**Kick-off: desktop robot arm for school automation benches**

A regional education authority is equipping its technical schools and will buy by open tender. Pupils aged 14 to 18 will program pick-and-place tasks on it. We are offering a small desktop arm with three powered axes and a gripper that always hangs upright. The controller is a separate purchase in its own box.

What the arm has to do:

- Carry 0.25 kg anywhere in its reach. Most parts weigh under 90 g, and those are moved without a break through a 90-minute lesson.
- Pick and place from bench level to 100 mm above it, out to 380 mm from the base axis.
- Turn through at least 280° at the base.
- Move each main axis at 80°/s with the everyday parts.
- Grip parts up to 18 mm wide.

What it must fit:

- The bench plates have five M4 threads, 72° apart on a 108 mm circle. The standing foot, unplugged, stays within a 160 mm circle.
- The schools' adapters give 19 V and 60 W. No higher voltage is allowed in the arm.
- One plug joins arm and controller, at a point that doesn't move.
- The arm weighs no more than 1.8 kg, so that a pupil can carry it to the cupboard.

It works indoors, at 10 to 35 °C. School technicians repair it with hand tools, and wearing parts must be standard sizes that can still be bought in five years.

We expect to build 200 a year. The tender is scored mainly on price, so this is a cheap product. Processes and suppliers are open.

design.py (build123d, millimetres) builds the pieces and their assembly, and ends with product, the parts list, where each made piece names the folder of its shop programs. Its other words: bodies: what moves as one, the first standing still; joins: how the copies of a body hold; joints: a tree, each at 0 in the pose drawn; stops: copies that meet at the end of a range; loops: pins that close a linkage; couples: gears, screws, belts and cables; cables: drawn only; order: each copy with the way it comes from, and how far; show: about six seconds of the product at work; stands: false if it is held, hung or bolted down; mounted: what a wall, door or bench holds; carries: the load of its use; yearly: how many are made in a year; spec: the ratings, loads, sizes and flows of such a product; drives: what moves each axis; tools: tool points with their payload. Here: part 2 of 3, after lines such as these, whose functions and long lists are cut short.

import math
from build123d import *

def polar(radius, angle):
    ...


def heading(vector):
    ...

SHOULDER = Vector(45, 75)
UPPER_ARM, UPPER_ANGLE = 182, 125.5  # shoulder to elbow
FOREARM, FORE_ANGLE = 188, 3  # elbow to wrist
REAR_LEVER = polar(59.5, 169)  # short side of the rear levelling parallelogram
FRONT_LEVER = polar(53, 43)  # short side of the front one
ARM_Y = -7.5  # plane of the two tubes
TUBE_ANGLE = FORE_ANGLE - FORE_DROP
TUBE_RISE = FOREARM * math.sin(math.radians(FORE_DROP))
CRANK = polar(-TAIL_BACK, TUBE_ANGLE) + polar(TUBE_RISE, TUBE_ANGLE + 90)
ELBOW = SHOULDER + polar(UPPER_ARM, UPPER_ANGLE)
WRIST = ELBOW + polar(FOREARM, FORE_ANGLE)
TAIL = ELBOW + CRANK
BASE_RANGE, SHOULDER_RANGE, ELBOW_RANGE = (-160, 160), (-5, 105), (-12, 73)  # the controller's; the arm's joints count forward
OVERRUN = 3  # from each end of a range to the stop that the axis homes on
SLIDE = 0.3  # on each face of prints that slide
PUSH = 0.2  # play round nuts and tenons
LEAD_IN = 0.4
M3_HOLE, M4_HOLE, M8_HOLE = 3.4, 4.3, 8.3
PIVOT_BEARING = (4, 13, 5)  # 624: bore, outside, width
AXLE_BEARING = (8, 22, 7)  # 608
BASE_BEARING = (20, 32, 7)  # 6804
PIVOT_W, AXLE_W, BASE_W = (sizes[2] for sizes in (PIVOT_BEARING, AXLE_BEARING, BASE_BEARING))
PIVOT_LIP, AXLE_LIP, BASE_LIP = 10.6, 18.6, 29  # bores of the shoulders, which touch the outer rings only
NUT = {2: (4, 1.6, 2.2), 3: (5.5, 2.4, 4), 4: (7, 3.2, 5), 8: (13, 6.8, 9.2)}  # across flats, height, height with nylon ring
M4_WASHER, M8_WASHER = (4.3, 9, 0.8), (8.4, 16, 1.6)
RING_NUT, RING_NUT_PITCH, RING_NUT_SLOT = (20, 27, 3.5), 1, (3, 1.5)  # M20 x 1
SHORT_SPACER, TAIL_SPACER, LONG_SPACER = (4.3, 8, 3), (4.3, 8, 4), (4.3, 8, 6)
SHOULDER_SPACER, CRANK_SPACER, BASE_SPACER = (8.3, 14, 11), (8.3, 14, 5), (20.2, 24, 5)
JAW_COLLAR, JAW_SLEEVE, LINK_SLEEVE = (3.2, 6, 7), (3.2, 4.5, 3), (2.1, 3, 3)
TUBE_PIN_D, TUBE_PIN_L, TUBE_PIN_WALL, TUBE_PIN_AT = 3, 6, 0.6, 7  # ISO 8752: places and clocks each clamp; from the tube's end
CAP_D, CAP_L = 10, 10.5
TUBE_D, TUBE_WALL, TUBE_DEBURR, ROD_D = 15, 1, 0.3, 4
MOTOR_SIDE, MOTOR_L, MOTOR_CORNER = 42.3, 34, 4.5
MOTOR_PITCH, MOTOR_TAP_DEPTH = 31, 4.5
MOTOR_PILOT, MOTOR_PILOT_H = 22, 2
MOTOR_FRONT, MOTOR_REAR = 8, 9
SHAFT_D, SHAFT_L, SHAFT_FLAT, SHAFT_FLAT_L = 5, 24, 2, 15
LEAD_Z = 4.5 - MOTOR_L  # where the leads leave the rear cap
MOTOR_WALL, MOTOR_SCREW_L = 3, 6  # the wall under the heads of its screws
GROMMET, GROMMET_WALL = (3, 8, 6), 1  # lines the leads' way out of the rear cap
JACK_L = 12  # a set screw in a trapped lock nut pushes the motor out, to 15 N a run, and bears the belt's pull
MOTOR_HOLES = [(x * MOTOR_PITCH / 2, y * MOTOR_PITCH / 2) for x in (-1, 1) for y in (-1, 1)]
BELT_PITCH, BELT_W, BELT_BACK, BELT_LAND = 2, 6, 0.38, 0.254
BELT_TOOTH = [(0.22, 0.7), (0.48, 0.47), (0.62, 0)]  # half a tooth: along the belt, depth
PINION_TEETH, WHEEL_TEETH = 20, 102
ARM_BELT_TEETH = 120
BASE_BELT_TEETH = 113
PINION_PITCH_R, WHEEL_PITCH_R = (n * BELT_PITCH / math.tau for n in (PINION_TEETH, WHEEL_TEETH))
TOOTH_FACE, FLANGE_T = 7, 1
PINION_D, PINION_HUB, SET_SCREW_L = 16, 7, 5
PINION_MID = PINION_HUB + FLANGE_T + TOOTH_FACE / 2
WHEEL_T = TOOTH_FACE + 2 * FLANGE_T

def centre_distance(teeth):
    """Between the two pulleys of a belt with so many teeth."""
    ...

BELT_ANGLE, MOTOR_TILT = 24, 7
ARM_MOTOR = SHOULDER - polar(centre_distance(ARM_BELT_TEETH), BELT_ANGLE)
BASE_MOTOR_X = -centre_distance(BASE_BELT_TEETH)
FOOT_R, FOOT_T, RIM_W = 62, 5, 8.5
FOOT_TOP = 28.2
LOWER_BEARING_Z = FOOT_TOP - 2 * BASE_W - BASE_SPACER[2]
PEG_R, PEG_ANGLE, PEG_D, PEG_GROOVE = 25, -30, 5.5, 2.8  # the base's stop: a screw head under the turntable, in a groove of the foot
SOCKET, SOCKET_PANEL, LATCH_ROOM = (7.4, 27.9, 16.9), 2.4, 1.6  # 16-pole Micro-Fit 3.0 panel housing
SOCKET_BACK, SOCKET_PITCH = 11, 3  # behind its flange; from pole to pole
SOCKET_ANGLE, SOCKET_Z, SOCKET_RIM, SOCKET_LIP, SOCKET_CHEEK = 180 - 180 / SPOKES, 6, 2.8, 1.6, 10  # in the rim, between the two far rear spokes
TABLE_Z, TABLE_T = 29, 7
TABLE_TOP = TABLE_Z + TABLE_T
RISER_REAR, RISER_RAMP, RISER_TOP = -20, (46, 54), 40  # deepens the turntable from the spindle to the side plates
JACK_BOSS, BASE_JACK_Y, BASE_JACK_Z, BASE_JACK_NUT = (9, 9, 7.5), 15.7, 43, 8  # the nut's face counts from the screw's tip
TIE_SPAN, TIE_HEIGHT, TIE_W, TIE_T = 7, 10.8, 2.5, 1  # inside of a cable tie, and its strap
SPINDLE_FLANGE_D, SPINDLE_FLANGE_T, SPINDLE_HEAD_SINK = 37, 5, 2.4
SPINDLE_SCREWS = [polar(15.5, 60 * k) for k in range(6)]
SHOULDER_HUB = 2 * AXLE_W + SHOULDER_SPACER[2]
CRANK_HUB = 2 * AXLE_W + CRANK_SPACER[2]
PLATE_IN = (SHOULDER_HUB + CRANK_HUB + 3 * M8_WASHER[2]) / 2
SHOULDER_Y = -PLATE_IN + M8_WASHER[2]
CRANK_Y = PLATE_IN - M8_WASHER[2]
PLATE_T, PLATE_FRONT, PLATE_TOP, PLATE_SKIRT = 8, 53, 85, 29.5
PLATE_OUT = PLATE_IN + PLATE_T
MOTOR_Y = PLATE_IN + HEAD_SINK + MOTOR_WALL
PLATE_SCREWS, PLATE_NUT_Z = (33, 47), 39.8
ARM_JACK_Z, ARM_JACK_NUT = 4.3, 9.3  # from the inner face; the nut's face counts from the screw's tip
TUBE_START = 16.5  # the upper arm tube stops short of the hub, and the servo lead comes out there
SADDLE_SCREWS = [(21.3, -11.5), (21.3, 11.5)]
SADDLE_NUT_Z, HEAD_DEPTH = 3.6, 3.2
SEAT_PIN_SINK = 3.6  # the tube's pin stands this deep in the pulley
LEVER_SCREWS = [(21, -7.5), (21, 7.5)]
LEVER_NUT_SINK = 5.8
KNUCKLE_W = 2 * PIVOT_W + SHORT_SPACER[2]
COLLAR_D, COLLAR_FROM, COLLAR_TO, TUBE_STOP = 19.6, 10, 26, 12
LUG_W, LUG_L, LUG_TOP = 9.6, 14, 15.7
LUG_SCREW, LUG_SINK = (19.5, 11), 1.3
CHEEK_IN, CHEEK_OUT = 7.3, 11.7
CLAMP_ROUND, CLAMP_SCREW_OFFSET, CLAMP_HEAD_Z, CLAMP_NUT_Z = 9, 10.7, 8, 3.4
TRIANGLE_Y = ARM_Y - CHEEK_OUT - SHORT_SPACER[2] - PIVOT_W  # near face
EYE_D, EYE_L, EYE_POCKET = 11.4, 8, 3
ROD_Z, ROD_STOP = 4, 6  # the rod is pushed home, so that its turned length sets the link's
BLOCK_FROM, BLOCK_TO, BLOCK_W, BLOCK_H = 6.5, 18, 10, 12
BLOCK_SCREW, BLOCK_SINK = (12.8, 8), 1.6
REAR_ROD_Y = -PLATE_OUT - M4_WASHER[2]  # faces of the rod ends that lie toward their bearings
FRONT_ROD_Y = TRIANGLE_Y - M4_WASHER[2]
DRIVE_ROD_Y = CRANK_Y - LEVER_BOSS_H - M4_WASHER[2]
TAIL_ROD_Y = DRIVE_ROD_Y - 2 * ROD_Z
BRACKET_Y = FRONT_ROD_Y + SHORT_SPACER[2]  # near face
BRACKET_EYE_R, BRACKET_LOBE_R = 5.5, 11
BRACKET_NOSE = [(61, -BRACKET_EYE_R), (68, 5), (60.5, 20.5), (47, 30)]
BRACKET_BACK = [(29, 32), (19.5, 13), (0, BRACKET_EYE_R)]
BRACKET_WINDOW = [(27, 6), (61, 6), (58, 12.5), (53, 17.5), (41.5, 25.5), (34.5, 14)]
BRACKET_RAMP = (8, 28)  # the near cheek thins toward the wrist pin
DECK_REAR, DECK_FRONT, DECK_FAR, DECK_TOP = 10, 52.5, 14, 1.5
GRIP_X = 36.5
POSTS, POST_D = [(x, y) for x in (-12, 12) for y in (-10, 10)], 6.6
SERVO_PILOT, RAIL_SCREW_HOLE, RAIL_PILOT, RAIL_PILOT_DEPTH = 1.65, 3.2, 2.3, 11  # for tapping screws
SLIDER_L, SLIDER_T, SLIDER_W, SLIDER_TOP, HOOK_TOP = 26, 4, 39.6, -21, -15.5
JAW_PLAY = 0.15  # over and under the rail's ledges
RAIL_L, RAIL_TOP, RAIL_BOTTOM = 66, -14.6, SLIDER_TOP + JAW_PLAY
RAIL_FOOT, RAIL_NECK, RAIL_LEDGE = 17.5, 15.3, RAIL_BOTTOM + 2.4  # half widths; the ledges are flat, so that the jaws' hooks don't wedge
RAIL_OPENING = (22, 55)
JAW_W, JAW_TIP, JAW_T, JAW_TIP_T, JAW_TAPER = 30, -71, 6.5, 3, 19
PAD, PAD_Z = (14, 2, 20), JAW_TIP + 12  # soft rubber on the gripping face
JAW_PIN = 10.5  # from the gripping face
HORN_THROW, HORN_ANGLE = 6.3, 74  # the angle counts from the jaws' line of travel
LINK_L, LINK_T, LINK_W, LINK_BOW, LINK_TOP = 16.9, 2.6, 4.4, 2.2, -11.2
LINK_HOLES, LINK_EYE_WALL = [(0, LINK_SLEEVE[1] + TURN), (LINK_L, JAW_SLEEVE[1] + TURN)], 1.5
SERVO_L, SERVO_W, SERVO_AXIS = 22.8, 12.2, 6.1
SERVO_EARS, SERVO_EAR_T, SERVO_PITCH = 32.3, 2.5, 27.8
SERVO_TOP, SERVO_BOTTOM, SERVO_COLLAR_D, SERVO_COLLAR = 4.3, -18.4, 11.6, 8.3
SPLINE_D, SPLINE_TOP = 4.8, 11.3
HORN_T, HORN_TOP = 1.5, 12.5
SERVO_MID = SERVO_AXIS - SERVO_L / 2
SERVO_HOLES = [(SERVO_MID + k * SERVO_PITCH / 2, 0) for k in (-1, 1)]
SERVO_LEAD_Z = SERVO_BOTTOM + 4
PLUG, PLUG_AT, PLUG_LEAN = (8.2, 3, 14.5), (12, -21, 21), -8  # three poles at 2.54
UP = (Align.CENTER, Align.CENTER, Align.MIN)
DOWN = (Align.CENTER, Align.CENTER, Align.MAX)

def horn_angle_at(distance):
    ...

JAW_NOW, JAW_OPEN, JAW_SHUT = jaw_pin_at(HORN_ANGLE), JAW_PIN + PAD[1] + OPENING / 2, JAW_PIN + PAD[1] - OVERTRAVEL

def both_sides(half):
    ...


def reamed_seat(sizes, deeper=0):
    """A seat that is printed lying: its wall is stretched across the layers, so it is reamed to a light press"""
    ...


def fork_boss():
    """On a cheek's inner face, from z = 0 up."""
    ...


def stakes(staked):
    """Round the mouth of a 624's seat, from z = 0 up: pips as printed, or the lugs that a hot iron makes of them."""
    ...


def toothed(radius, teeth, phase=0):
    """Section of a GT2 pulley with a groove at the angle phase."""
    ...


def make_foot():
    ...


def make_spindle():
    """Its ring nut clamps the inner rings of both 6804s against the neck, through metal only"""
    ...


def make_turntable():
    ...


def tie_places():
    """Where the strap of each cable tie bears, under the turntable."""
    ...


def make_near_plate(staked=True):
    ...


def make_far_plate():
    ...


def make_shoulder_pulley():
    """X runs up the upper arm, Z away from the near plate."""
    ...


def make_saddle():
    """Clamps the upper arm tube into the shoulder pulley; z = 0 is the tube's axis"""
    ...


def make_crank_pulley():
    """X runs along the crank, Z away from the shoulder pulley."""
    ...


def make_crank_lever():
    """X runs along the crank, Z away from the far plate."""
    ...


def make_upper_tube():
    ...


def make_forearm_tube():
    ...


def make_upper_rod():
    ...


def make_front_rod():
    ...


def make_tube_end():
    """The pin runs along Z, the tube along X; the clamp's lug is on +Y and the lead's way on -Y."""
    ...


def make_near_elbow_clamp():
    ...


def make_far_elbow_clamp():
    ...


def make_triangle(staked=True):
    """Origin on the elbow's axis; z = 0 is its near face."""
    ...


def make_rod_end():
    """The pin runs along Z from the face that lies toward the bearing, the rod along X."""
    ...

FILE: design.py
# ---------------------------------------------------------------- wrist and gripper


def make_wrist_bracket(staked=True):
    near_in, far_in, far_out = ARM_Y - CHEEK_IN, ARM_Y + CHEEK_IN, ARM_Y + CHEEK_OUT
    bottom = -BRACKET_EYE_R
    with BuildPart() as bracket:
        with BuildSketch(Plane.XZ.offset(-near_in)) as cheek:
            with BuildLine():
                Polyline((0, bottom), *BRACKET_NOSE[:2])
                ThreePointArc(*BRACKET_NOSE[1:])
                Line(BRACKET_NOSE[-1], BRACKET_BACK[0])
                ThreePointArc(*BRACKET_BACK)
                ThreePointArc(BRACKET_BACK[-1], (-BRACKET_EYE_R, 0), (0, bottom))
            make_face()
            with Locations(FRONT_LEVER):
                Circle(BRACKET_LOBE_R)
            fillet(cheek.vertices().sort_by_distance(BRACKET_NOSE[-1])[0], 4)
            with BuildSketch(mode=Mode.SUBTRACT) as window:
                with BuildLine():
                    Line(*BRACKET_WINDOW[:2])
                    ThreePointArc(*BRACKET_WINDOW[1:4])
                    Line(*BRACKET_WINDOW[3:5])
                    ThreePointArc(*BRACKET_WINDOW[4:], BRACKET_WINDOW[0])
                make_face()
                fillet([window.vertices().sort_by_distance(BRACKET_WINDOW[k])[0] for k in (0, 1, 4)], 1.2)
        extrude(amount=near_in - BRACKET_Y)
        with BuildSketch():
            Polygon((-DECK_REAR, ARM_Y - CHEEK_OUT), (-DECK_REAR, BRACKET_Y), (BRACKET_RAMP[1], BRACKET_Y), (BRACKET_RAMP[0], ARM_Y - CHEEK_OUT), align=None)
        extrude(amount=FRONT_LEVER.Y - BRACKET_LOBE_R, both=True, mode=Mode.SUBTRACT)
        with BuildSketch(Plane.XZ.offset(-far_out)):  # far cheek
            Circle(BRACKET_EYE_R)
            Rectangle(DECK_REAR + 3, 2 * BRACKET_EYE_R, align=(Align.MIN, Align.CENTER))
        extrude(amount=far_out - far_in)
        with BuildSketch(Plane.XY.offset(bottom)) as deck:  # with the micro servo's window
            Polygon((DECK_REAR, near_in), (DECK_FRONT, near_in), (DECK_FRONT, DECK_FAR), (DECK_REAR + 8, DECK_FAR), (DECK_REAR, far_out), align=None)
            fillet(deck.vertices().group_by(Axis.Y)[-1], 3)
            with Locations((GRIP_X, 0)):
                with Locations((SERVO_MID, 0)):
                    Rectangle(SERVO_L + 0.5, SERVO_W + 0.5, mode=Mode.SUBTRACT)
                with Locations(*SERVO_HOLES):
                    Circle(SERVO_PILOT / 2, mode=Mode.SUBTRACT)
                with Locations(*POSTS):
                    Circle(RAIL_SCREW_HOLE / 2, mode=Mode.SUBTRACT)
        extrude(amount=DECK_TOP - bottom)
        with Locations(-Plane.XZ.offset(-near_in), Plane.XZ.offset(-far_in)):
            add(fork_boss())
        with Locations(Plane.XZ):
            Hole(M4_HOLE / 2)
        with Locations(Plane.XZ * Pos(FRONT_LEVER.X, FRONT_LEVER.Y, -BRACKET_Y)):  # seat for a 624 bearing
            add(reamed_seat(PIVOT_BEARING), mode=Mode.SUBTRACT)
            Hole(PIVOT_LIP / 2)
            add(stakes(staked))
            with Locations((0, 0, -PIVOT_W - 1.4)):  # room for a socket spanner
                Cylinder(PIVOT_BEARING[1] / 2, PIVOT_W, align=DOWN, mode=Mode.SUBTRACT)
    return bracket.part


def make_gripper_rail():
    """The jaws slide on its greased ledges; the horn and links swing over its opening."""
    flank = [(RAIL_FOOT, RAIL_BOTTOM), (RAIL_FOOT, RAIL_LEDGE), (RAIL_NECK, RAIL_LEDGE), (RAIL_NECK, RAIL_TOP)]
    with BuildPart() as rail:
        with BuildSketch(Plane.XZ):
            Polygon(*both_sides(flank), align=None)
        extrude(amount=RAIL_L / 2, both=True)
        chamfer([edge for face in rail.faces().filter_by(Axis.Y) for edge in face.edges()], LEAD_IN)
        with BuildSketch(Plane.XY.offset(RAIL_BOTTOM)):
            RectangleRounded(*RAIL_OPENING, 2)
        extrude(amount=RAIL_TOP - RAIL_BOTTOM, mode=Mode.SUBTRACT)
        with BuildSketch(Plane.XY.offset(RAIL_BOTTOM)):  # posts for four 2.9 tapping screws
            with Locations(*POSTS):
                Circle(POST_D / 2)
        extrude(amount=-BRACKET_EYE_R - RAIL_BOTTOM)
        with Locations(*[(x, y, -BRACKET_EYE_R) for x, y in POSTS]):
            Hole(RAIL_PILOT / 2, RAIL_PILOT_DEPTH)
    return rail.part


def make_jaw():
    """y = 0 is its gripping face."""
    under = SLIDER_TOP - SLIDER_T
    hook = [(SLIDER_W / 2 - 3.5, under), (SLIDER_W / 2, under + 3.5), (SLIDER_W / 2, HOOK_TOP - 1.5), (SLIDER_W / 2 - 1.5, HOOK_TOP), (RAIL_NECK + SLIDE, HOOK_TOP),
            (RAIL_NECK + SLIDE, RAIL_LEDGE + JAW_PLAY), (RAIL_FOOT + PUSH, RAIL_LEDGE + JAW_PLAY), (RAIL_FOOT + PUSH, SLIDER_TOP)]
    with BuildPart() as jaw:
        with BuildSketch(Plane.XZ):
            Polygon(*both_sides(hook), align=None)
        extrude(amount=-SLIDER_L)
        with BuildSketch(Plane.YZ):
            Polygon((0, under), (0, JAW_TIP), (JAW_TIP_T, JAW_TIP), (JAW_TIP_T, under - JAW_TAPER), (JAW_T, under), align=None)
        extrude(amount=JAW_W / 2, both=True)
        with Locations((0, JAW_PIN, SLIDER_TOP)):
            Hole(M3_HOLE / 2 - 0.1, SLIDER_T)
    return jaw.part


def make_jaw_link():
    """From the horn's pin along X to the jaw's; bowed to clear the horn's screw"""
    with BuildPart() as link:
        with BuildSketch():
            with BuildLine(mode=Mode.PRIVATE) as spine:
                ThreePointArc((0, 0), (LINK_L / 2, LINK_BOW), (LINK_L, 0))
            SlotArc(spine.edges()[0], LINK_W)
            for x, hole in LINK_HOLES:
                with Locations((x, 0)):
                    Circle(hole / 2 + LINK_EYE_WALL)
                    Circle(hole / 2, mode=Mode.SUBTRACT)
        extrude(amount=-LINK_T)
    return link.part


# ---------------------------------------------------------------- bought parts


def make_ring(bore, outside, length):
    with BuildPart() as ring:
        Cylinder(outside / 2, length, align=UP)
        Hole(bore / 2)
    return ring.part


def make_inner_ring(bore, outside, width):
    return make_ring(bore, bore + 0.32 * (outside - bore), width)


def make_outer_ring(bore, outside, width):
    ring = 0.32 * (outside - bore)
    with BuildPart() as outer:
        add(make_ring(bore + ring + 0.1, outside, width))
        with Locations((0, 0, 0), (0, 0, width)):
            Cylinder((outside - ring) / 2, 0.6, mode=Mode.SUBTRACT)
    return outer.part


def screw(d, length, head_d, head_h, domed, key=None):
    with BuildPart() as part:
        with BuildSketch(Plane.XZ):
            with BuildLine():
                rim = (head_d / 2, head_h * (0.15 if domed else 0.9))
                crown = (head_d * (0.24 if domed else 0.45), head_h)
                Polyline(crown, (0, head_h), (0, -length), (0.4 * d, -length), (d / 2, 0.1 * d - length), (d / 2, 0), (head_d / 2, 0), rim)
                if domed:
                    RadiusArc(rim, crown, -0.6 * head_d)
                else:
                    Line(rim, crown)
            make_face()
        revolve(axis=Axis.Z)
        with BuildSketch(Plane.XY.offset(head_h)):
            if key:
                RegularPolygon(key / 2, 6, major_radius=False)
            else:
                Rectangle(d, d / 4)
                Rectangle(d / 4, d)
        extrude(amount=-0.55 * head_h, mode=Mode.SUBTRACT)
    return part.part


def make_cap_screw(d, length):
    return screw(d, length, {3: 5.5, 4: 7}[d], d, False, {3: 2.5, 4: 3}[d])


def make_button_screw(d, length):
    return screw(d, length, {3: 5.7, 4: 7.6, 8: 14}[d], 0.55 * d, True, {3: 2, 4: 2.5, 8: 5}[d])


def make_motor_screw():
    with BuildPart() as part:
        add(make_button_screw(3, MOTOR_SCREW_L))
        Cylinder(6.9 / 2, 0.7, align=UP)
    return part.part


def make_pan_screw(d, length):
    return screw(d, length, {2: 4, 2.9: 5.5}[d], 0.8 * d, True)


def make_nut(d):
    flats, height, whole = NUT[d]
    with BuildPart() as nut:
        with BuildSketch():
            RegularPolygon(flats / 2, 6, major_radius=False)
        extrude(amount=height)
        with BuildSketch(Plane.XZ):
            Polygon((0, 0), (flats / 2, 0), (0.6 * flats, 0.075 * flats), (0.6 * flats, height - 0.075 * flats), (flats / 2, height), (0, height), align=None)
        revolve(axis=Axis.Z, mode=Mode.INTERSECT)
        with Locations((0, 0, height)):
            Cone(0.47 * flats, 0.4 * flats, whole - height, align=UP)
        Hole(d / 2)
    return nut.part


def make_ring_nut():
    with BuildPart() as nut:
        add(make_ring(*RING_NUT))
        chamfer(nut.edges().filter_by(GeomType.CIRCLE).group_by(SortBy.RADIUS)[-1], 0.3)
        with PolarLocations(RING_NUT[1] / 2, 4):
            Box(2 * RING_NUT_SLOT[1], RING_NUT_SLOT[0], RING_NUT[2], align=UP, mode=Mode.SUBTRACT)
    return nut.part


def make_tube_pin():
    with BuildPart() as pin:
        Cylinder(TUBE_PIN_D / 2, TUBE_PIN_L, align=UP)
        chamfer(pin.edges().filter_by(GeomType.CIRCLE), TUBE_PIN_WALL / 2)
        Hole(TUBE_PIN_D / 2 - TUBE_PIN_WALL)
        Box(TUBE_PIN_D, 0.36, TUBE_PIN_L, align=(Align.MIN, Align.CENTER, Align.MIN), mode=Mode.SUBTRACT)
    return pin.part


def make_nut_cap():
    with BuildPart() as cap:
        Cylinder(CAP_D / 2, CAP_L, align=UP)
        fillet(cap.edges().sort_by(Axis.Z)[-1], 3)
        Cylinder(4.15, NUT[4][2] - 0.3, align=UP, mode=Mode.SUBTRACT)
        Cylinder(1.96, CAP_L - 1.5, align=UP, mode=Mode.SUBTRACT)  # grips the screw's end
    return cap.part


def make_jaw_pad():
    with BuildPart() as pad:
        Box(*PAD, align=(Align.CENTER, Align.MIN, Align.CENTER))
    return pad.part


def make_motor():
    """Its face on z = 0 and the body below; the leads leave at +x."""
    with BuildPart() as motor:
        for top, tall, corner in ((0, MOTOR_FRONT, MOTOR_CORNER - 0.7), (-MOTOR_FRONT, MOTOR_L - MOTOR_FRONT - MOTOR_REAR, MOTOR_CORNER + 0.5), (MOTOR_REAR - MOTOR_L, MOTOR_REAR, MOTOR_CORNER - 0.7)):
            with BuildSketch(Plane.XY.offset(top)) as section:
                Rectangle(MOTOR_SIDE, MOTOR_SIDE)
                chamfer(section.vertices(), corner)
                fillet(section.vertices(), 2)
            extrude(amount=-tall)
        chamfer(motor.faces().sort_by(Axis.Z)[0].edges(), 0.5)
        Cylinder(MOTOR_PILOT / 2, MOTOR_PILOT_H, align=UP)
        with Locations(*MOTOR_HOLES):
            Hole(1.5, MOTOR_TAP_DEPTH)
        with Locations(-Plane.XY.offset(-MOTOR_L)):
            CounterBoreHole(SHAFT_D / 2 + 0.05, 4.2, 2)
            with Locations(*MOTOR_HOLES):
                Hole(3.1, 2.4)
        with Locations((MOTOR_SIDE / 2, 0, LEAD_Z)):
            Box(*GROMMET, align=(Align.MAX, Align.CENTER, Align.CENTER), mode=Mode.SUBTRACT)
    return motor.part


def make_motor_grommet():
    with BuildPart() as grommet:
        with Locations((MOTOR_SIDE / 2 - GROMMET[0], 0, LEAD_Z)):
            Box(GROMMET[0] + 0.5, *GROMMET[1:], align=(Align.MIN, Align.CENTER, Align.CENTER))
            Box(4 * GROMMET[0], *[size - 2 * GROMMET_WALL for size in GROMMET[1:]], mode=Mode.SUBTRACT)
    return grommet.part


def make_motor_case_screws():
    with BuildPart() as heads:
        with Locations(-Plane.XY.offset(2.4 - MOTOR_L)), Locations(*MOTOR_HOLES):
            Cylinder(2.6, 2.2, align=UP)
            with Locations((0, 0, 2.2)):
                Box(3, 0.8, 2.4, mode=Mode.SUBTRACT)
                Box(0.8, 3, 2.4, mode=Mode.SUBTRACT)
    return heads.part


def make_motor_shaft():
    with BuildPart() as shaft:
        with Locations((0, 0, SHAFT_L)):
            Cylinder(SHAFT_D / 2, SHAFT_L + MOTOR_L - 1, align=DOWN)
        chamfer(shaft.edges().filter_by(GeomType.CIRCLE), 0.3)
        with Locations((SHAFT_FLAT, 0, SHAFT_L)):
            Box(SHAFT_D, SHAFT_D, SHAFT_FLAT_L, align=(Align.MIN, Align.CENTER, Align.MAX), mode=Mode.SUBTRACT)
    return shaft.part


def set_screw_planes():
    """One set screw bears on the shaft's flat, the other on its round."""
    return [Plane(Rot(0, 0, turn) * Pos(tip, 0, PINION_HUB / 2) * Rot(0, 90, 0)) for turn, tip in ((0, SHAFT_FLAT), (90, SHAFT_D / 2))]


def make_motor_pulley():
    with BuildPart() as pulley:
        Cylinder(PINION_D / 2, PINION_HUB + FLANGE_T, align=UP)
        with BuildSketch(Plane.XY.offset(PINION_HUB + FLANGE_T)):
            add(toothed(PINION_PITCH_R - BELT_LAND, PINION_TEETH))
        extrude(amount=TOOTH_FACE)
        with Locations((0, 0, PINION_HUB + FLANGE_T + TOOTH_FACE)):
            Cylinder(PINION_D / 2, FLANGE_T, align=UP)
        Hole(SHAFT_D / 2)
        with Locations(*set_screw_planes()), Locations((0, 0, -1)):
            Cylinder(1.5, PINION_D, align=UP, mode=Mode.SUBTRACT)
    return pulley.part


def make_set_screw(length):
    with BuildPart() as grub:
        Cylinder(1.5, length, align=DOWN)
        chamfer(grub.edges().sort_by(Axis.Z)[0], 0.35)
        with BuildSketch():
            RegularPolygon(0.75, 6, major_radius=False)
        extrude(amount=-2, mode=Mode.SUBTRACT)
    return grub.part


def make_belt(teeth):
    """The large pulley turns about the origin, the small one at -x."""
    distance = centre_distance(teeth)
    lean = math.asin((WHEEL_PITCH_R - PINION_PITCH_R) / distance)
    wrap, run, leave = WHEEL_PITCH_R * (math.pi / 2 + lean), distance * math.cos(lean), 90 + math.degrees(lean)

    def point(along, out):
        if along < wrap:
            return polar(WHEEL_PITCH_R + out, math.degrees(along / WHEEL_PITCH_R))
        if along < wrap + run:
            return polar(WHEEL_PITCH_R + out, leave) + polar(along - wrap, leave + 90)
        return Vector(-distance, 0) + polar(PINION_PITCH_R + out, leave + math.degrees((along - wrap - run) / PINION_PITCH_R))

    tooth = [(-u, depth) for u, depth in reversed(BELT_TOOTH)] + BELT_TOOTH
    half = [point(k * BELT_PITCH + u, -BELT_LAND - depth) for k in range(teeth // 2 + 1) for u, depth in tooth][3:None if teeth % 2 else -3]
    large, small = point(wrap, BELT_BACK), point(wrap + run, BELT_BACK)
    with BuildPart() as belt:
        with BuildSketch():
            with BuildLine():
                ThreePointArc((large.X, -large.Y), point(0, BELT_BACK), large)
                Line(large, small)
                ThreePointArc(small, point(teeth * BELT_PITCH / 2, BELT_BACK), (small.X, -small.Y))
                Line((small.X, -small.Y), (large.X, -large.Y))
            make_face()
            add(Face(Wire.make_polygon(half + [Vector(p.X, -p.Y) for p in reversed(half)])), mode=Mode.SUBTRACT)
        extrude(amount=BELT_W / 2, both=True)
    return belt.part


def make_servo():
    with BuildPart() as case:
        with BuildSketch(Plane.XY.offset(SERVO_BOTTOM)), Locations((SERVO_MID, 0)):
            RectangleRounded(SERVO_L, SERVO_W, 0.6)
        extrude(amount=SERVO_TOP - SERVO_BOTTOM)
        with BuildSketch():
            with Locations((SERVO_MID, 0)):
                RectangleRounded(SERVO_EARS, SERVO_W, 1)
            with Locations(*SERVO_HOLES):
                Circle(1, mode=Mode.SUBTRACT)
        extrude(amount=-SERVO_EAR_T)
        with BuildSketch(Plane.XY.offset(SERVO_TOP)):
            Circle(SERVO_COLLAR_D / 2)
            with Locations((-6.6, 0)):
                Circle(2.8)
        extrude(amount=SERVO_COLLAR - SERVO_TOP)
        with Locations((0, 0, SERVO_COLLAR)):
            Hole(SPLINE_D / 2 + 0.05, 2)
        with Locations((SERVO_AXIS, 0, SERVO_LEAD_Z)):
            Box(3, 4.2, 1.8, mode=Mode.SUBTRACT)
    return case.part


def spline():
    with BuildSketch(mode=Mode.PRIVATE) as section:
        Polygon(*[polar(SPLINE_D / 2 - 0.25 * (k % 2), k * 180 / 21) for k in range(42)], align=None)
    return section.sketch


def make_servo_output():
    with BuildPart() as output:
        with Locations((0, 0, SERVO_COLLAR)):
            Cylinder(SPLINE_D / 2, 2, align=DOWN)
        with BuildSketch(Plane.XY.offset(SERVO_COLLAR)):
            add(spline())
        extrude(amount=SPLINE_TOP - SERVO_COLLAR)
        with Locations((0, 0, SPLINE_TOP)):
            Hole(1, 4.5)
    return output.part


def make_servo_horn():
    """The servo's double horn, cut short and drilled out for the link screws at assembly"""
    with BuildPart() as horn:
        with BuildSketch(Plane.XY.offset(HORN_TOP)):
            SlotCenterToCenter(2 * HORN_THROW, 5)
            with Locations((-HORN_THROW, 0), (HORN_THROW, 0)):
                Circle(LINK_SLEEVE[0] / 2, mode=Mode.SUBTRACT)
        extrude(amount=-HORN_T)
        with Locations((0, 0, HORN_TOP)):
            Cylinder(3.6, HORN_TOP - SERVO_COLLAR - 0.5, align=DOWN)
            Hole(1.1)
        with BuildSketch(Plane.XY.offset(SPLINE_TOP)):
            add(spline())
        extrude(amount=SERVO_COLLAR - SPLINE_TOP, mode=Mode.SUBTRACT)
    return horn.part


def make_servo_plugs():
    """The servo's plug in the extension lead's socket, the pair as one piece"""
    with BuildPart() as plugs:
        Box(PLUG[0] + 0.8, PLUG[1] + 0.8, PLUG[2] + 8, align=UP)
        chamfer(plugs.edges().filter_by(Axis.Z).group_by(Axis.Y)[-1], 0.6)  # keys the pair
        Box(PLUG[0], PLUG[1], 2 * PLUG[2], align=UP)
    return plugs.part


def make_cable_tie():
    """Drawn shut round the turntable and the leads that pass along X; z = 0 is where its strap bears underneath."""
    with BuildPart() as tie:
        with BuildSketch(Plane.YZ), Locations((0, TIE_HEIGHT / 2)):
            RectangleRounded(TIE_SPAN + 2 * TIE_T, TIE_HEIGHT + 2 * TIE_T, TIE_T)
            Rectangle(TIE_SPAN, TIE_HEIGHT, mode=Mode.SUBTRACT)
        extrude(amount=TIE_W / 2, both=True)
        with Locations((0, -TIE_SPAN / 2, TIE_HEIGHT)):
            Box(4.4, 4.4, 3.4, align=UP)
    return tie.part


def socket_poles():
    return [((row - 0.5) * SOCKET_PITCH, (k - 3.5) * SOCKET_PITCH) for k in range(8) for row in (0, 1)]


def make_base_socket():
    """Mating face on +Z; its latches snap behind the foot's panel"""
    top = SOCKET_BACK
    with BuildPart() as socket:
        Box(*SOCKET, align=UP)
        with Locations((0, 0, top)):
            Box(SOCKET[0] + 2, SOCKET[1] + 3, 1.2, align=UP)
        with BuildSketch(Plane.YZ):
            for way in (-1, 1):
                Polygon(*[(way * (SOCKET[1] / 2 + out), z) for out, z in ((0, top - 8), (0.7, top - SOCKET_PANEL), (0, top - SOCKET_PANEL))][::way], align=None)
        extrude(amount=1.5, both=True)
        with Locations((-SOCKET[0] / 2, 0, SOCKET[2] - 2)):  # catch and key for the controller's plug
            Box(2.4, 3, 1.5)
        with Locations(*[(x, y, SOCKET[2]) for x, y in socket_poles()]):
            Box(2.4, 2.4, 12, mode=Mode.SUBTRACT)
    return socket.part


# ---------------------------------------------------------------- where each copy stands


def side(point, y, angle=0, away=False):
    """A frame in the arm's plane at this y, with X at that angle; Z points to the near side, or away from it."""
    return Pos(point.X, y, point.Y) * Rot(90, 0, 0) * Rot(0, 0, angle) * Rot(180 * away, 0, 0)


def along(frame, z, turned=False):
    """Further along a frame's Z, and turned to face back if asked."""
    return frame * Pos(0, 0, z) * Rot(180 * turned, 0, 0)


COPIES = {}  # piece: {station: (body, place)}


def put(piece, station, body, place):
    COPIES.setdefault(piece, {})[station] = (body, place)


def put_bearing(kind, station, housing, pin, place):
    put(f"{kind} bearing outer ring", station, housing, place)
    put(f"{kind} bearing inner ring", station, pin, place)


def copy(piece, station=None):
    return f"{piece}-{list(COPIES[piece]).index(station) + 1 if station is not None else 1}"


def places(piece):
    return [place for _, place in COPIES[piece].values()]


# Base: the turntable's spindle runs in two bearings in the foot, drawn together by the ring nut
socket_way = Rot(0, 0, SOCKET_ANGLE)
socket = socket_way * Pos(FOOT_R - SOCKET_BACK, 0, SOCKET_Z) * Rot(0, 90, 0)
peg = Pos(polar(PEG_R, PEG_ANGLE))
put("Foot", "base", "foot", Location())
put("Base socket", "base", "foot", socket)
put("Turntable", "base", "turntable", Location())
put("Spindle", "base", "turntable", Location())
for k, spot in enumerate(SPINDLE_SCREWS):
    put("Spindle screw", k, "turntable", along(Pos(spot), TABLE_Z + SPINDLE_HEAD_SINK, True))
put_bearing("Base", "upper", "foot", "turntable", Pos(0, 0, FOOT_TOP - BASE_W))
put_bearing("Base", "lower", "foot", "turntable", Pos(0, 0, LOWER_BEARING_Z))
put("Base spacer", "base", "turntable", Pos(0, 0, LOWER_BEARING_Z + BASE_W))
put("Ring nut", "base", "turntable", along(Location(), LOWER_BEARING_Z, True))
put("Cap screw M3x12", "peg", "turntable", along(peg, TABLE_Z, True))
put("Lock nut M3", "peg", "turntable", along(peg, RISER_TOP - NUT[3][2]))
for station, place in tie_places().items():
    put("Cable tie", station, "turntable", place)
put("Near plate", "near", "turntable", side(Vector(), -PLATE_IN))
put("Far plate", "far", "turntable", side(Vector(), PLATE_IN))
for which, y in (("near", -PLATE_IN - PLATE_T / 2), ("far", PLATE_IN + PLATE_T / 2)):
    for k, x in enumerate(PLATE_SCREWS):
        put("Cap screw M3x16", (which, k), "turntable", along(Pos(x, y), TABLE_Z, True))
        put("Lock nut M3", (which, k), "turntable", Pos(x, y, PLATE_NUT_Z) * Rot(0, 0, 90))

# Motors: frame, turn of the shaft, how far the belt's middle is from the face, and whether the pulley's hub points outward
BASE_BELT_Z = FOOT_TOP - WHEEL_T / 2
SHOULDER_BELT_Y, CRANK_BELT_Y = SHOULDER_Y + WHEEL_T / 2 - PUSH / 2, CRANK_Y - CRANK_HUB + WHEEL_T / 2
MOTORS = {
    "base": (Pos(BASE_MOTOR_X, 0, TABLE_TOP) * Rot(0, 180, 0), 180 / PINION_TEETH, TABLE_TOP - BASE_BELT_Z, True),
    "shoulder": (side(ARM_MOTOR, -MOTOR_Y, MOTOR_TILT, True), MOTOR_TILT - BELT_ANGLE, MOTOR_Y + SHOULDER_BELT_Y, True),
    "elbow": (side(ARM_MOTOR, MOTOR_Y, MOTOR_TILT), BELT_ANGLE - MOTOR_TILT, MOTOR_Y - CRANK_BELT_Y, False),
}
for axis, (frame, turn, belt, outward) in MOTORS.items():
    rotor = frame * Rot(0, 0, turn)
    pulley = along(rotor, belt + (PINION_MID if outward else -PINION_MID), outward)
    put("Motor", axis, "turntable", frame)
    put("Motor case screws", axis, "turntable", frame)
    put("Motor grommet", axis, "turntable", frame)
    put("Motor shaft", axis, f"{axis} rotor", rotor)
    put("Motor pulley", axis, f"{axis} rotor", pulley)
    for k, plane in enumerate(set_screw_planes()):
        put("Set screw", (axis, k), f"{axis} rotor", pulley * plane.offset(SET_SCREW_L).location)
    for k, (x, y) in enumerate(MOTOR_HOLES):
        put("Motor screw", (axis, k), "turntable", frame * Pos(x, y, MOTOR_WALL))
JACKS = {  # frame of each jack screw's tip, with Z toward its key; and how far its nut is from there
    "base": (Pos(BASE_MOTOR_X + MOTOR_SIDE / 2, BASE_JACK_Y, BASE_JACK_Z) * Rot(0, 90, 0) * Rot(0, 0, 90), BASE_JACK_NUT),
    **{axis: (side(ARM_MOTOR, way * (PLATE_IN + ARM_JACK_Z), MOTOR_TILT) * Pos(MOTOR_SIDE / 2, 0) * Rot(0, 90, 0) * Rot(0, 0, 90), ARM_JACK_NUT) for axis, way in (("shoulder", -1), ("elbow", 1))},
}
for axis, (tip, nut_at) in JACKS.items():
    put("Jack screw", axis, "turntable", along(tip, JACK_L))
    put("Lock nut M3", ("jack", axis), "turntable", along(tip, nut_at, True))
put("Base belt", "base", "turntable", Pos(0, 0, BASE_BELT_Z))
put("Arm belt", "shoulder", "turntable", side(SHOULDER, SHOULDER_BELT_Y, BELT_ANGLE))
put("Arm belt", "elbow", "turntable", side(SHOULDER, CRANK_BELT_Y, BELT_ANGLE))

# Shoulder: the axle clamps the inner rings of four bearings between the plates
put("Shoulder axle", "axle", "turntable", side(SHOULDER, -PLATE_OUT))
put("Lock nut M8", "axle", "turntable", side(SHOULDER, PLATE_OUT + M8_WASHER[2], 0, True))
for station, y in (("near", -PLATE_IN), ("middle", SHOULDER_Y + SHOULDER_HUB), ("far", CRANK_Y), ("nut", PLATE_OUT)):
    put("Washer M8", station, "turntable", side(SHOULDER, y, 0, True))
shoulder = side(SHOULDER, SHOULDER_Y, UPPER_ANGLE, True)
upper_arm = side(SHOULDER, ARM_Y, UPPER_ANGLE, True)
lever = side(SHOULDER, CRANK_Y, heading(CRANK))
put("Shoulder pulley", "shoulder", "upper arm", shoulder)
put("Saddle", "shoulder", "upper arm", upper_arm)
put("Upper arm tube", "shoulder", "upper arm", upper_arm * Pos(TUBE_START, 0))
put("Tube pin", "shoulder", "upper arm", upper_arm * Pos(TUBE_START + TUBE_PIN_AT, 0, -TUBE_D / 2 - SEAT_PIN_SINK))
put("Crank lever", "crank", "crank", lever)
put("Crank pulley", "crank", "crank", along(lever, CRANK_HUB, True))
for station, body, frame, hub in (("shoulder", "upper arm", shoulder, SHOULDER_HUB), ("crank", "crank", lever, CRANK_HUB)):
    put_bearing("Axle", (station, 0), body, "turntable", frame)
    put_bearing("Axle", (station, 1), body, "turntable", along(frame, hub - AXLE_W))
    put(f"{station.capitalize()} spacer", station, "turntable", along(frame, AXLE_W))
for k, (x, y) in enumerate(SADDLE_SCREWS):
    put("Cap screw M3x20", ("shoulder", k), "upper arm", along(shoulder * Pos(x, y), HEAD_DEPTH, True))
    put("Lock nut M3", ("shoulder", k), "upper arm", upper_arm * Pos(x, y, SADDLE_NUT_Z))
for k, (x, y) in enumerate(LEVER_SCREWS):
    put("Cap screw M3x16", ("crank", k), "crank", lever * Pos(x, y, CRANK_HUB - HEAD_DEPTH))
    put("Lock nut M3", ("crank", k), "crank", along(lever * Pos(x, y), LEVER_NUT_SINK, True))

# Tube ends: frame, the body that they belong to, and the body that owns their pin
TUBE_ENDS = {
    "elbow": (side(ELBOW, ARM_Y, UPPER_ANGLE + 180), "upper arm", "forearm"),
    "tail": (side(TAIL, ARM_Y, TUBE_ANGLE), "forearm", "drive rod"),
    "wrist": (side(WRIST, ARM_Y, TUBE_ANGLE + 180), "forearm", "wrist"),
}
for station, (frame, body, pin) in TUBE_ENDS.items():
    put("Tube end", station, body, frame)
    put_bearing("Pivot", (station, 0), body, pin, along(frame, SHORT_SPACER[2] / 2))
    put_bearing("Pivot", (station, 1), body, pin, along(frame, -KNUCKLE_W / 2))
    put("Short spacer", (station, "between"), pin, along(frame, -SHORT_SPACER[2] / 2))
    put("Cap screw M3x12", station, body, frame * Pos(*LUG_SCREW, LUG_W / 2 - LUG_SINK))
    put("Lock nut M3", station, body, along(frame * Pos(*LUG_SCREW), LUG_SINK - LUG_W / 2, True))
    put("Tube pin", station, body, frame * Pos(TUBE_STOP + TUBE_PIN_AT, 0, -COLLAR_D / 2))

# Forearm, elbow and triangle
elbow = side(ELBOW, ARM_Y, TUBE_ANGLE)
put("Forearm tube", "forearm", "forearm", TUBE_ENDS["tail"][0] * Pos(TUBE_STOP, 0))
put("Near elbow clamp", "elbow", "forearm", elbow)
put("Far elbow clamp", "elbow", "forearm", elbow)
put("Tube pin", "clamp", "forearm", elbow * Pos(0, TUBE_RISE, 1 - CHEEK_OUT))
for k, way in enumerate((-1, 1)):
    clamp = elbow * Pos(0, TUBE_RISE + way * CLAMP_SCREW_OFFSET)
    put("Cap screw M3x16", ("clamp", k), "forearm", along(clamp, CLAMP_HEAD_Z))
    put("Lock nut M3", ("clamp", k), "forearm", along(clamp, -CLAMP_NUT_Z, True))
put("Triangle", "elbow", "triangle", side(ELBOW, TRIANGLE_Y))
put_bearing("Pivot", "elbow", "triangle", "forearm", side(ELBOW, TRIANGLE_Y + PIVOT_W))
put("Short spacer", "elbow", "forearm", along(elbow, CHEEK_OUT))
put("Pin M4x40", "elbow", "forearm", along(elbow, -CHEEK_OUT, True))
put("Lock nut M4", "elbow", "forearm", side(ELBOW, TRIANGLE_Y))
put("Nut cap", "elbow", "forearm", side(ELBOW, TRIANGLE_Y - 0.5))

# Rod ends: frame, their rod, the body that holds their bearing, and what lies between the two
ROD_ENDS = {
    "plate": (side(SHOULDER + REAR_LEVER, REAR_ROD_Y, UPPER_ANGLE), "rear rod", "turntable", "Washer M4"),
    "rear": (side(ELBOW + REAR_LEVER, REAR_ROD_Y, UPPER_ANGLE + 180), "rear rod", "triangle", "Long spacer"),
    "front": (side(ELBOW + FRONT_LEVER, FRONT_ROD_Y, FORE_ANGLE), "front rod", "triangle", "Washer M4"),
    "bracket": (side(WRIST + FRONT_LEVER, FRONT_ROD_Y, FORE_ANGLE + 180), "front rod", "wrist", "Short spacer"),
    "lever": (side(SHOULDER + CRANK, DRIVE_ROD_Y, UPPER_ANGLE), "drive rod", "crank", "Washer M4"),
    "tail pin": (side(TAIL, TAIL_ROD_Y, UPPER_ANGLE + 180, True), "drive rod", "forearm", "Tail spacer"),
}
GAPS = {"Washer M4": M4_WASHER[2], "Short spacer": SHORT_SPACER[2], "Tail spacer": TAIL_SPACER[2], "Long spacer": LONG_SPACER[2]}
PINS = {"plate": "Pin M4x20", "rear": "Pin M4x25", "front": "Pin M4x20", "bracket": "Cap screw M4x20", "lever": "Pin M4x25", "tail pin": "Cap screw M4x30"}
for station, (frame, body, housing, between) in ROD_ENDS.items():
    behind = -GAPS[between] - {"tail pin": KNUCKLE_W, "lever": 2 * PIVOT_W}.get(station, PIVOT_W)
    pocket, back = along(frame, EYE_L - EYE_POCKET), along(frame, behind, True)
    put("Rod end", station, body, frame)
    put(between, station, body, along(frame, -GAPS[between]))
    if station == "lever":
        for k in (0, 1):
            put_bearing("Pivot", (station, k), housing, body, along(frame, behind + k * PIVOT_W))
    elif station != "tail pin":
        put_bearing("Pivot", station, housing, body, along(frame, behind))
    put(PINS[station], station, body, pocket if station == "bracket" else back)
    put("Lock nut M4", station, body, back if station == "bracket" else pocket)
    if station not in ("bracket", "tail pin"):
        put("Nut cap", station, body, along(frame, EYE_L))
    clamp = frame * Plane.XZ.location * Pos(*BLOCK_SCREW)
    put("Cap screw M3x12", station, body, along(clamp, BLOCK_W / 2 - BLOCK_SINK))
    put("Lock nut M3", station, body, along(clamp, BLOCK_SINK - BLOCK_W / 2, True))
for piece, station in (("Upper rod", "plate"), ("Upper rod", "lever"), ("Front rod", "front")):
    put(piece, station, ROD_ENDS[station][1], ROD_ENDS[station][0] * Pos(ROD_STOP, 0, ROD_Z))

# Wrist and gripper
wrist = Pos(WRIST.X, 0, WRIST.Y)
grip = wrist * Pos(GRIP_X, 0)
servo = along(grip, DECK_TOP, True)
horn = servo * Rot(0, 0, 90 - HORN_ANGLE)

put("Wrist bracket", "wrist", "wrist", wrist)
put("Cap screw M4x30", "wrist", "wrist", side(WRIST, ARM_Y - CHEEK_OUT))
put("Lock nut M4", "wrist", "wrist", side(WRIST, ARM_Y + CHEEK_OUT, 0, True))
put("Gripper rail", "wrist", "wrist", grip)
put("Servo", "gripper", "wrist", servo)
put("Servo output", "gripper", "horn", horn)
put("Servo horn", "gripper", "horn", horn)
put("Horn screw", "horn", "horn", along(horn, HORN_TOP))
plugs = wrist * Pos(*PLUG_AT) * Rot(0, PLUG_LEAN, 0)
put("Servo plugs", "wrist", "wrist", plugs)
for k, (x, y) in enumerate(SERVO_HOLES):
    put("Servo screw", k, "wrist", grip * Pos(x, y, DECK_TOP + SERVO_EAR_T))
for k, (x, y) in enumerate(POSTS):
    put("Rail screw", k, "wrist", grip * Pos(x, y, DECK_TOP))
HORN_PIN = polar(HORN_THROW, HORN_ANGLE - 90)
JAWS = {"near": grip, "far": grip * Rot(0, 0, 180)}
for which, frame in JAWS.items():
    pin = frame * Pos(0, -JAW_NOW)
    put("Jaw", which, f"{which} jaw", frame * Pos(0, JAW_PIN - JAW_NOW) * Rot(0, 0, 180))
    put("Jaw pad", which, f"{which} jaw", frame * Pos(0, JAW_PIN - JAW_NOW, PAD_Z))
    put("Jaw collar", which, f"{which} jaw", along(pin, SLIDER_TOP))  # carries the link's eye
    put("Jaw sleeve", which, f"{which} jaw", along(pin, SLIDER_TOP + JAW_COLLAR[2]))
    put("Cap screw M3x30", which, f"{which} jaw", along(pin, SLIDER_TOP + JAW_COLLAR[2] + JAW_SLEEVE[2]))
    put("Lock nut M3", which, f"{which} jaw", along(pin, SLIDER_TOP - SLIDER_T, True))
    put("Jaw link", which, f"{which} link", frame * Pos(HORN_PIN.X, HORN_PIN.Y, LINK_TOP) * Rot(0, 0, heading(Vector(0, -JAW_NOW) - HORN_PIN)))
    sleeve = along(frame * Pos(HORN_PIN), DECK_TOP - HORN_TOP, True)
    put("Link sleeve", which, "horn", sleeve)
    put("Link screw", which, "horn", along(sleeve, -HORN_T, True))
    put("Lock nut M2", which, "horn", along(sleeve, LINK_SLEEVE[2]))


def copies(piece, shape):
    return [place * shape for place in places(piece)]


if __name__ == "__main__":
    assembly = Compound(children=[
        *copies("Foot", make_foot()),  # Foot
        *copies("Spindle", make_spindle()),  # Spindle
        *copies("Turntable", make_turntable()),  # Turntable
        *copies("Near plate", make_near_plate()),  # Near plate
        *copies("Far plate", make_far_plate()),  # Far plate
        *copies("Shoulder pulley", make_shoulder_pulley()),  # Shoulder pulley
        *copies("Saddle", make_saddle()),  # Saddle
        *copies("Crank pulley", make_crank_pulley()),  # Crank pulley
        *copies("Crank lever", make_crank_lever()),  # Crank lever
        *copies("Upper arm tube", make_upper_tube()),  # Upper arm tube
        *copies("Forearm tube", make_forearm_tube()),  # Forearm tube
        *copies("Upper rod", make_upper_rod()),  # Upper rod
        *copies("Front rod", make_front_rod()),  # Front rod
        *copies("Tube end", make_tube_end()),  # Tube end
        *copies("Near elbow clamp", make_near_elbow_clamp()),  # Near elbow clamp
        *copies("Far elbow clamp", make_far_elbow_clamp()),  # Far elbow clamp
        *copies("Triangle", make_triangle()),  # Triangle
        *copies("Rod end", make_rod_end()),  # Rod end
        *copies("Wrist bracket", make_wrist_bracket()),  # Wrist bracket
        *copies("Gripper rail", make_gripper_rail()),  # Gripper rail
        *copies("Jaw", make_jaw()),  # Jaw
        *copies("Jaw link", make_jaw_link()),  # Jaw link
        *copies("Motor", make_motor()),  # Motor
        *copies("Motor case screws", make_motor_case_screws()),  # Motor case screws
        *copies("Motor grommet", make_motor_grommet()),  # Motor grommet
        *copies("Motor shaft", make_motor_shaft()),  # Motor shaft
        *copies("Motor pulley", make_motor_pulley()),  # Motor pulley
        *copies("Set screw", make_set_screw(SET_SCREW_L)),  # Set screw
        *copies("Jack screw", make_set_screw(JACK_L)),  # Jack screw
        *copies("Base belt", make_belt(BASE_BELT_TEETH)),  # Base belt
        *copies("Arm belt", make_belt(ARM_BELT_TEETH)),  # Arm belt
        *copies("Servo", make_servo()),  # Servo
        *copies("Servo output", make_servo_output()),  # Servo output
        *copies("Servo horn", make_servo_horn()),  # Servo horn
        *copies("Servo plugs", make_servo_plugs()),  # Servo plugs
        *copies("Base socket", make_base_socket()),  # Base socket
        *copies("Base bearing outer ring", make_outer_ring(*BASE_BEARING)),  # Base bearing outer ring
        *copies("Base bearing inner ring", make_inner_ring(*BASE_BEARING)),  # Base bearing inner ring
        *copies("Axle bearing outer ring", make_outer_ring(*AXLE_BEARING)),  # Axle bearing outer ring
        *copies("Axle bearing inner ring", make_inner_ring(*AXLE_BEARING)),  # Axle bearing inner ring
        *copies("Pivot bearing outer ring", make_outer_ring(*PIVOT_BEARING)),  # Pivot bearing outer ring
        *copies("Pivot bearing inner ring", make_inner_ring(*PIVOT_BEARING)),  # Pivot bearing inner ring
        *copies("Spindle screw", make_button_screw(3, 8)),  # Spindle screw
        *copies("Shoulder axle", make_button_screw(8, 80)),  # Shoulder axle
        *copies("Pin M4x20", make_button_screw(4, 20)),  # Pin M4x20
        *copies("Pin M4x25", make_button_screw(4, 25)),  # Pin M4x25
        *copies("Pin M4x40", make_button_screw(4, 40)),  # Pin M4x40
        *copies("Cap screw M4x20", make_cap_screw(4, 20)),  # Cap screw M4x20
        *copies("Cap screw M4x30", make_cap_screw(4, 30)),  # Cap screw M4x30
        *copies("Cap screw M3x12", make_cap_screw(3, 12)),  # Cap screw M3x12
        *copies("Cap screw M3x16", make_cap_screw(3, 16)),  # Cap screw M3x16
        *copies("Cap screw M3x20", make_cap_screw(3, 20)),  # Cap screw M3x20
        *copies("Cap screw M3x30", make_cap_screw(3, 30)),  # Cap screw M3x30
        *copies("Motor screw", make_motor_screw()),  # Motor screw
        *copies("Horn screw", make_pan_screw(2, 5)),  # Horn screw
        *copies("Link screw", make_pan_screw(2, 8)),  # Link screw
        *copies("Servo screw", make_pan_screw(2, 8)),  # Servo screw
        *copies("Rail screw", make_pan_screw(2.9, 16)),  # Rail screw
        *copies("Lock nut M2", make_nut(2)),  # Lock nut M2
        *copies("Lock nut M3", make_nut(3)),  # Lock nut M3
        *copies("Lock nut M4", make_nut(4)),  # Lock nut M4
        *copies("Lock nut M8", make_nut(8)),  # Lock nut M8
        *copies("Nut cap", make_nut_cap()),  # Nut cap
        *copies("Washer M4", make_ring(*M4_WASHER)),  # Washer M4
        *copies("Washer M8", make_ring(*M8_WASHER)),  # Washer M8
        *copies("Ring nut", make_ring_nut()),  # Ring nut
        *copies("Tube pin", make_tube_pin()),  # Tube pin
        *copies("Short spacer", make_ring(*SHORT_SPACER)),  # Short spacer
        *copies("Tail spacer", make_ring(*TAIL_SPACER)),  # Tail spacer
        *copies("Long spacer", make_ring(*LONG_SPACER)),  # Long spacer
        *copies("Shoulder spacer", make_ring(*SHOULDER_SPACER)),  # Shoulder spacer
        *copies("Crank spacer", make_ring(*CRANK_SPACER)),  # Crank spacer
        *copies("Base spacer", make_ring(*BASE_SPACER)),  # Base spacer
        *copies("Jaw pad", make_jaw_pad()),  # Jaw pad
        *copies("Cable tie", make_cable_tie()),  # Cable tie
        *copies("Link sleeve", make_ring(*LINK_SLEEVE)),  # Link sleeve
        *copies("Jaw collar", make_ring(*JAW_COLLAR)),  # Jaw collar
        *copies("Jaw sleeve", make_ring(*JAW_SLEEVE)),  # Jaw sleeve
    ])


# ---------------------------------------------------------------- the product

PRINTS = ["Foot", "Turntable", "Near plate", "Far plate", "Shoulder pulley", "Saddle", "Crank pulley", "Crank lever", "Tube end", "Near elbow clamp", "Far elbow clamp",
          "Triangle", "Rod end", "Wrist bracket", "Gripper rail", "Jaw", "Jaw link"]
SAWN = ["Upper arm tube", "Forearm tube", "Upper rod", "Front rod"]
STANDARD = {
    "Base bearing outer ring": "BEARING 6804", "Base bearing inner ring": "BEARING 6804",
    "Axle bearing outer ring": "BEARING 608", "Axle bearing inner ring": "BEARING 608",
    "Pivot bearing outer ring": "BEARING 624", "Pivot bearing inner ring": "BEARING 624",
    "Spindle screw": "ISO7380 M3x8", "Jack screw": "ISO4026 M3x12", "Pin M4x20": "ISO7380 M4x20", "Pin M4x25": "ISO7380 M4x25", "Pin M4x40": "ISO7380 M4x40",
    "Cap screw M4x20": "ISO4762 M4x20", "Cap screw M4x30": "ISO4762 M4x30", "Cap screw M3x12": "ISO4762 M3x12", "Cap screw M3x16": "ISO4762 M3x16",
    "Cap screw M3x20": "ISO4762 M3x20", "Cap screw M3x30": "ISO4762 M3x30", "Set screw": "ISO4026 M3x5", "Horn screw": "ISO7045 M2x5", "Link screw": "ISO7045 M2x8",
    "Servo screw": "TAPPING 2x8", "Rail screw": "TAPPING 2.9x16", "Lock nut M2": "ISO10511 M2", "Lock nut M3": "ISO10511 M3", "Lock nut M4": "ISO10511 M4",
    "Lock nut M8": "ISO7040 M8", "Washer M4": "ISO7089 M4", "Washer M8": "ISO7089 M8",
}
STEPPER = "stepper motor NEMA 17, 34 long, D shaft 5, rear cap open at the shaft's end, 1.3 A, 0.26 N m"
PINION = "timing pulley GT2, 20 teeth, 6 mm belt, bore 5"
SERVO = "micro servo MG90S with double horn, 5 V, 0.18 N m"
BLACK = "#1b1b1d plastic"


def thread(d, pitch, start, end, male=False):
    return {"male": male, "d": d, "pitch": pitch, "from": list(start), "to": list(end)}


def spacer(sizes, finish="aluminium"):
    return {"bought": f"aluminium round spacer M{int(sizes[0])} x {sizes[2]}, plain, outside {sizes[1]}", "material": "aluminium 6061", "finish": finish}


def timing_belt(teeth):
    return {"bought": f"timing belt GT2, 2 mm pitch, {BELT_W} wide, endless, {teeth * BELT_PITCH} long, {teeth} teeth", "material": "rubber", "finish": "black rubber", "grams": 1.8, "flexible": True}


STAKED = ["Near plate", "Triangle", "Wrist bracket"]
WARM = ["Turntable", "Near plate", "Far plate"]  # they carry the motors, whose cases reach about 65 C
PIECES = {
    **{name: {"folder": name.lower().replace(" ", "_"), "material": "ABS" if name in WARM else "PETG", "finish": BLACK, **({"set": True} if name in STAKED else {})} for name in PRINTS},
    **{name: {"folder": name.lower().replace(" ", "_"), "material": "aluminium 6063-T6", "finish": "aluminium"} for name in SAWN},
    "Spindle": {"folder": "spindle", "material": "aluminium 6061-T6", "finish": "aluminium"},
    **{name: {"bought": bought, "finish": "steel" if "BEARING" in bought else "zinc steel"} for name, bought in STANDARD.items()},
    "Shoulder axle": {"bought": "ISO7380 M8x80", "finish": "blackened steel"},
    "Motor": {"bought": STEPPER, "material": "laminated steel", "finish": "black paint", "grams": 210, "threads": [thread(3, 0.5, (x, y, 0), (x, y, -MOTOR_TAP_DEPTH)) for x, y in MOTOR_HOLES]},
    "Motor screw": {"bought": "flanged button head screw M3 x 6, 10.9, nylon locking patch", "material": "steel", "finish": "zinc steel", "grams": 0.6,
                    "threads": [thread(3, 0.5, (0, 0, 0), (0, 0, -MOTOR_SCREW_L), male=True)]},
    "Motor case screws": {"bought": STEPPER, "material": "steel", "finish": "zinc steel", "grams": 1.3},
    "Motor grommet": {"bought": STEPPER, "material": "PA6", "finish": "white plastic", "grams": 0.1},
    "Motor shaft": {"bought": STEPPER, "material": "stainless steel 303", "finish": "ground steel", "grams": 8},
    "Motor pulley": {"bought": PINION, "material": "aluminium 6061", "finish": "aluminium", "grams": 6,
                     "threads": [thread(3, 0.5, plane.origin, plane.offset(SET_SCREW_L + 0.5).origin) for plane in set_screw_planes()]},
    "Base belt": timing_belt(BASE_BELT_TEETH),
    "Arm belt": timing_belt(ARM_BELT_TEETH),
    "Servo": {"bought": SERVO, "material": "pa6, glass-filled", "finish": "#34322a plastic", "grams": 12.7},
    "Servo output": {"bought": SERVO, "material": "brass", "finish": "brass", "grams": 0.7, "threads": [thread(2, 0.4, (0, 0, SPLINE_TOP), (0, 0, SPLINE_TOP - 4.5))]},
    "Servo horn": {"bought": SERVO, "material": "pom", "finish": "black plastic", "grams": 0.4},
    "Servo plugs": {"bought": "servo extension lead's plug and socket, 3 poles at 2.54, keyed, 3 A", "material": "PA6", "finish": "black plastic", "grams": 1.2},
    "Base socket": {"bought": "panel connector Micro-Fit 3.0, 16 poles, keyed, 5 A", "material": "PA6", "finish": "black plastic", "grams": 4},
    "Jaw pad": {"bought": "self-adhesive rubber grip pad 14 x 20 x 2, 30 Shore A", "material": "rubber NBR", "finish": "black rubber", "grams": 0.65},
    "Cable tie": {"bought": "nylon cable tie, 2.5 wide, tail cut off", "material": "PA6", "finish": "black plastic", "grams": 0.15, "flexible": True},
    "Nut cap": {"bought": "push-on cap for M4 nut and screw end, black", "material": "LDPE", "finish": BLACK, "grams": 0.4},
    "Ring nut": {"bought": "slotted ring or lock nut M20x1, 4 slots, 27 x 3.5, set with thread lock", "material": "brass", "finish": "nickel", "grams": 7.6,
                 "threads": [thread(RING_NUT[0], RING_NUT_PITCH, (0, 0, 0), (0, 0, RING_NUT[2]))]},
    "Tube pin": {"bought": f"slotted spring pin ISO 8752 {TUBE_PIN_D} x {TUBE_PIN_L}, heavy duty", "material": "spring steel", "finish": "oiled spring steel", "grams": 0.2, "flexible": True},
    "Short spacer": spacer(SHORT_SPACER, "black paint"), "Tail spacer": spacer(TAIL_SPACER, "black paint"), "Long spacer": spacer(LONG_SPACER, "black paint"),
    "Shoulder spacer": spacer(SHOULDER_SPACER), "Crank spacer": spacer(CRANK_SPACER),
    "Jaw collar": spacer(JAW_COLLAR, "black paint"), "Jaw sleeve": spacer(JAW_SLEEVE), "Link sleeve": spacer(LINK_SLEEVE),
    "Base spacer": {"bought": "bearing distance ring 20 x 24 x 5", "material": "steel", "finish": "steel", "grams": 5.2},
}

BODIES = {}
for piece, stations in COPIES.items():
    for station, (body, _) in stations.items():
        BODIES.setdefault(body, []).append(copy(piece, station))


def at(point, y=ARM_Y):
    return [point.X, y, point.Y]


def where(frame, x=0, y=0, z=0):
    return list((frame * Pos(x, y, z)).position)


def way(frame, x=0, y=0, z=0):
    return list((frame * Pos(x, y, z)).position - frame.position)


def hinge(name, on, moves, point, axis, span=None, **more):
    return {"name": name, "type": "hinge", "on": on, "moves": moves, "at": point, "axis": axis, **({"range": list(span)} if span else {}), **more}


ABOVE, BELOW, NEAR, FAR = [0, 0, 1], [0, 0, -1], [0, -1, 0], [0, 1, 0]
GRIP_RANGE = [horn_angle_at(JAW_OPEN) - HORN_ANGLE, horn_angle_at(JAW_SHUT) - HORN_ANGLE]

# Shoulder and elbow can't take their whole ranges at once: the controller keeps the angle between upper arm and forearm
# from 50 to 155 degrees, and the elbow clamp's heel stops it at FOLD_STOP. The two ranges are listed as independent
# The pins and jaws have no ranges of their own: the loops move them.
JOINTS = [
    hinge("base", "foot", "turntable", [0, 0, TABLE_Z], ABOVE, BASE_RANGE),
    hinge("shoulder", "turntable", "upper arm", at(SHOULDER), FAR, SHOULDER_RANGE),
    hinge("elbow", "turntable", "crank", at(SHOULDER, CRANK_BELT_Y), FAR, ELBOW_RANGE, after={"shoulder": 66}),
    hinge("forearm pin", "upper arm", "forearm", at(ELBOW), FAR),
    hinge("crank pin", "crank", "drive rod", at(SHOULDER + CRANK, DRIVE_ROD_Y), FAR),
    hinge("triangle pin", "forearm", "triangle", at(ELBOW, TRIANGLE_Y), FAR),
    hinge("plate pin", "turntable", "rear rod", at(SHOULDER + REAR_LEVER, REAR_ROD_Y), FAR),
    hinge("wrist pin", "forearm", "wrist", at(WRIST), FAR),
    hinge("front pin", "triangle", "front rod", at(ELBOW + FRONT_LEVER, FRONT_ROD_Y), FAR),
    *[hinge(f"{axis} rotor", "turntable", f"{axis} rotor", where(frame), ABOVE if axis == "base" else FAR) for axis, (frame, *_) in MOTORS.items()],
    hinge("grip", "wrist", "horn", where(servo, z=SERVO_COLLAR), ABOVE, GRIP_RANGE),
    *[hinge(f"{which} link pin", "horn", f"{which} link", where(frame, HORN_PIN.X, HORN_PIN.Y, LINK_TOP), ABOVE) for which, frame in JAWS.items()],
    *[{"name": f"{which} jaw", "type": "slide", "on": "wrist", "moves": f"{which} jaw", "at": where(frame, 0, -JAW_NOW, SLIDER_TOP), "axis": way(frame, y=-1)} for which, frame in JAWS.items()],
]
STOPS = [
    {"joint": joint, "at": end + way * OVERRUN, "between": pair}
    for joint, span, pair in (("base", BASE_RANGE, [copy("Cap screw M3x12", "peg"), "Foot-1"]), ("shoulder", SHOULDER_RANGE, ["Shoulder pulley-1", "Turntable-1"]), ("elbow", ELBOW_RANGE, ["Crank lever-1", "Turntable-1"]))
    for end, way in zip(span, (-1, 1))
]
LOOPS = [
    {"between": ["drive rod", "forearm"], "at": at(TAIL), "axis": FAR},
    {"between": ["rear rod", "triangle"], "at": at(ELBOW + REAR_LEVER, TRIANGLE_Y), "axis": FAR},
    {"between": ["front rod", "wrist"], "at": at(WRIST + FRONT_LEVER, BRACKET_Y), "axis": FAR},
    *[{"between": [f"{which} link", f"{which} jaw"], "at": where(frame, 0, -JAW_NOW, LINK_TOP), "axis": ABOVE} for which, frame in JAWS.items()],
]
WHEELS = {"base": ("Foot-1", "Base belt-1"), "shoulder": ("Shoulder pulley-1", "Arm belt-1"), "elbow": ("Crank pulley-1", "Arm belt-2")}
RATIO = WHEEL_TEETH / PINION_TEETH
MOTOR_RUNNING, MOTOR_HOLDING, SERVO_RUNNING, SERVO_STALL = 0.13, 0.26, 0.06, 0.18  # N m
PAYLOAD = 0.25  # kg

LONE_BEARINGS = {"elbow": "Triangle-1", "rear": "Triangle-1", "front": "Triangle-1", "plate": "Near plate-1", "bracket": "Wrist bracket-1"}
SEATS = {
    "Base": {"upper": "Foot-1", "lower": "Foot-1"},
    "Axle": {(hub, k): f"{piece}-1" for hub, piece in (("shoulder", "Shoulder pulley"), ("crank", "Crank lever")) for k in (0, 1)},
    "Pivot": {**{(station, k): copy("Tube end", station) for station in TUBE_ENDS for k in (0, 1)}, **{("lever", k): "Crank lever-1" for k in (0, 1)}, **LONE_BEARINGS},
}
RODS = {"plate": "Upper rod-1", "rear": "Upper rod-1", "lever": "Upper rod-2", "tail pin": "Upper rod-2", "front": "Front rod-1", "bracket": "Front rod-1"}
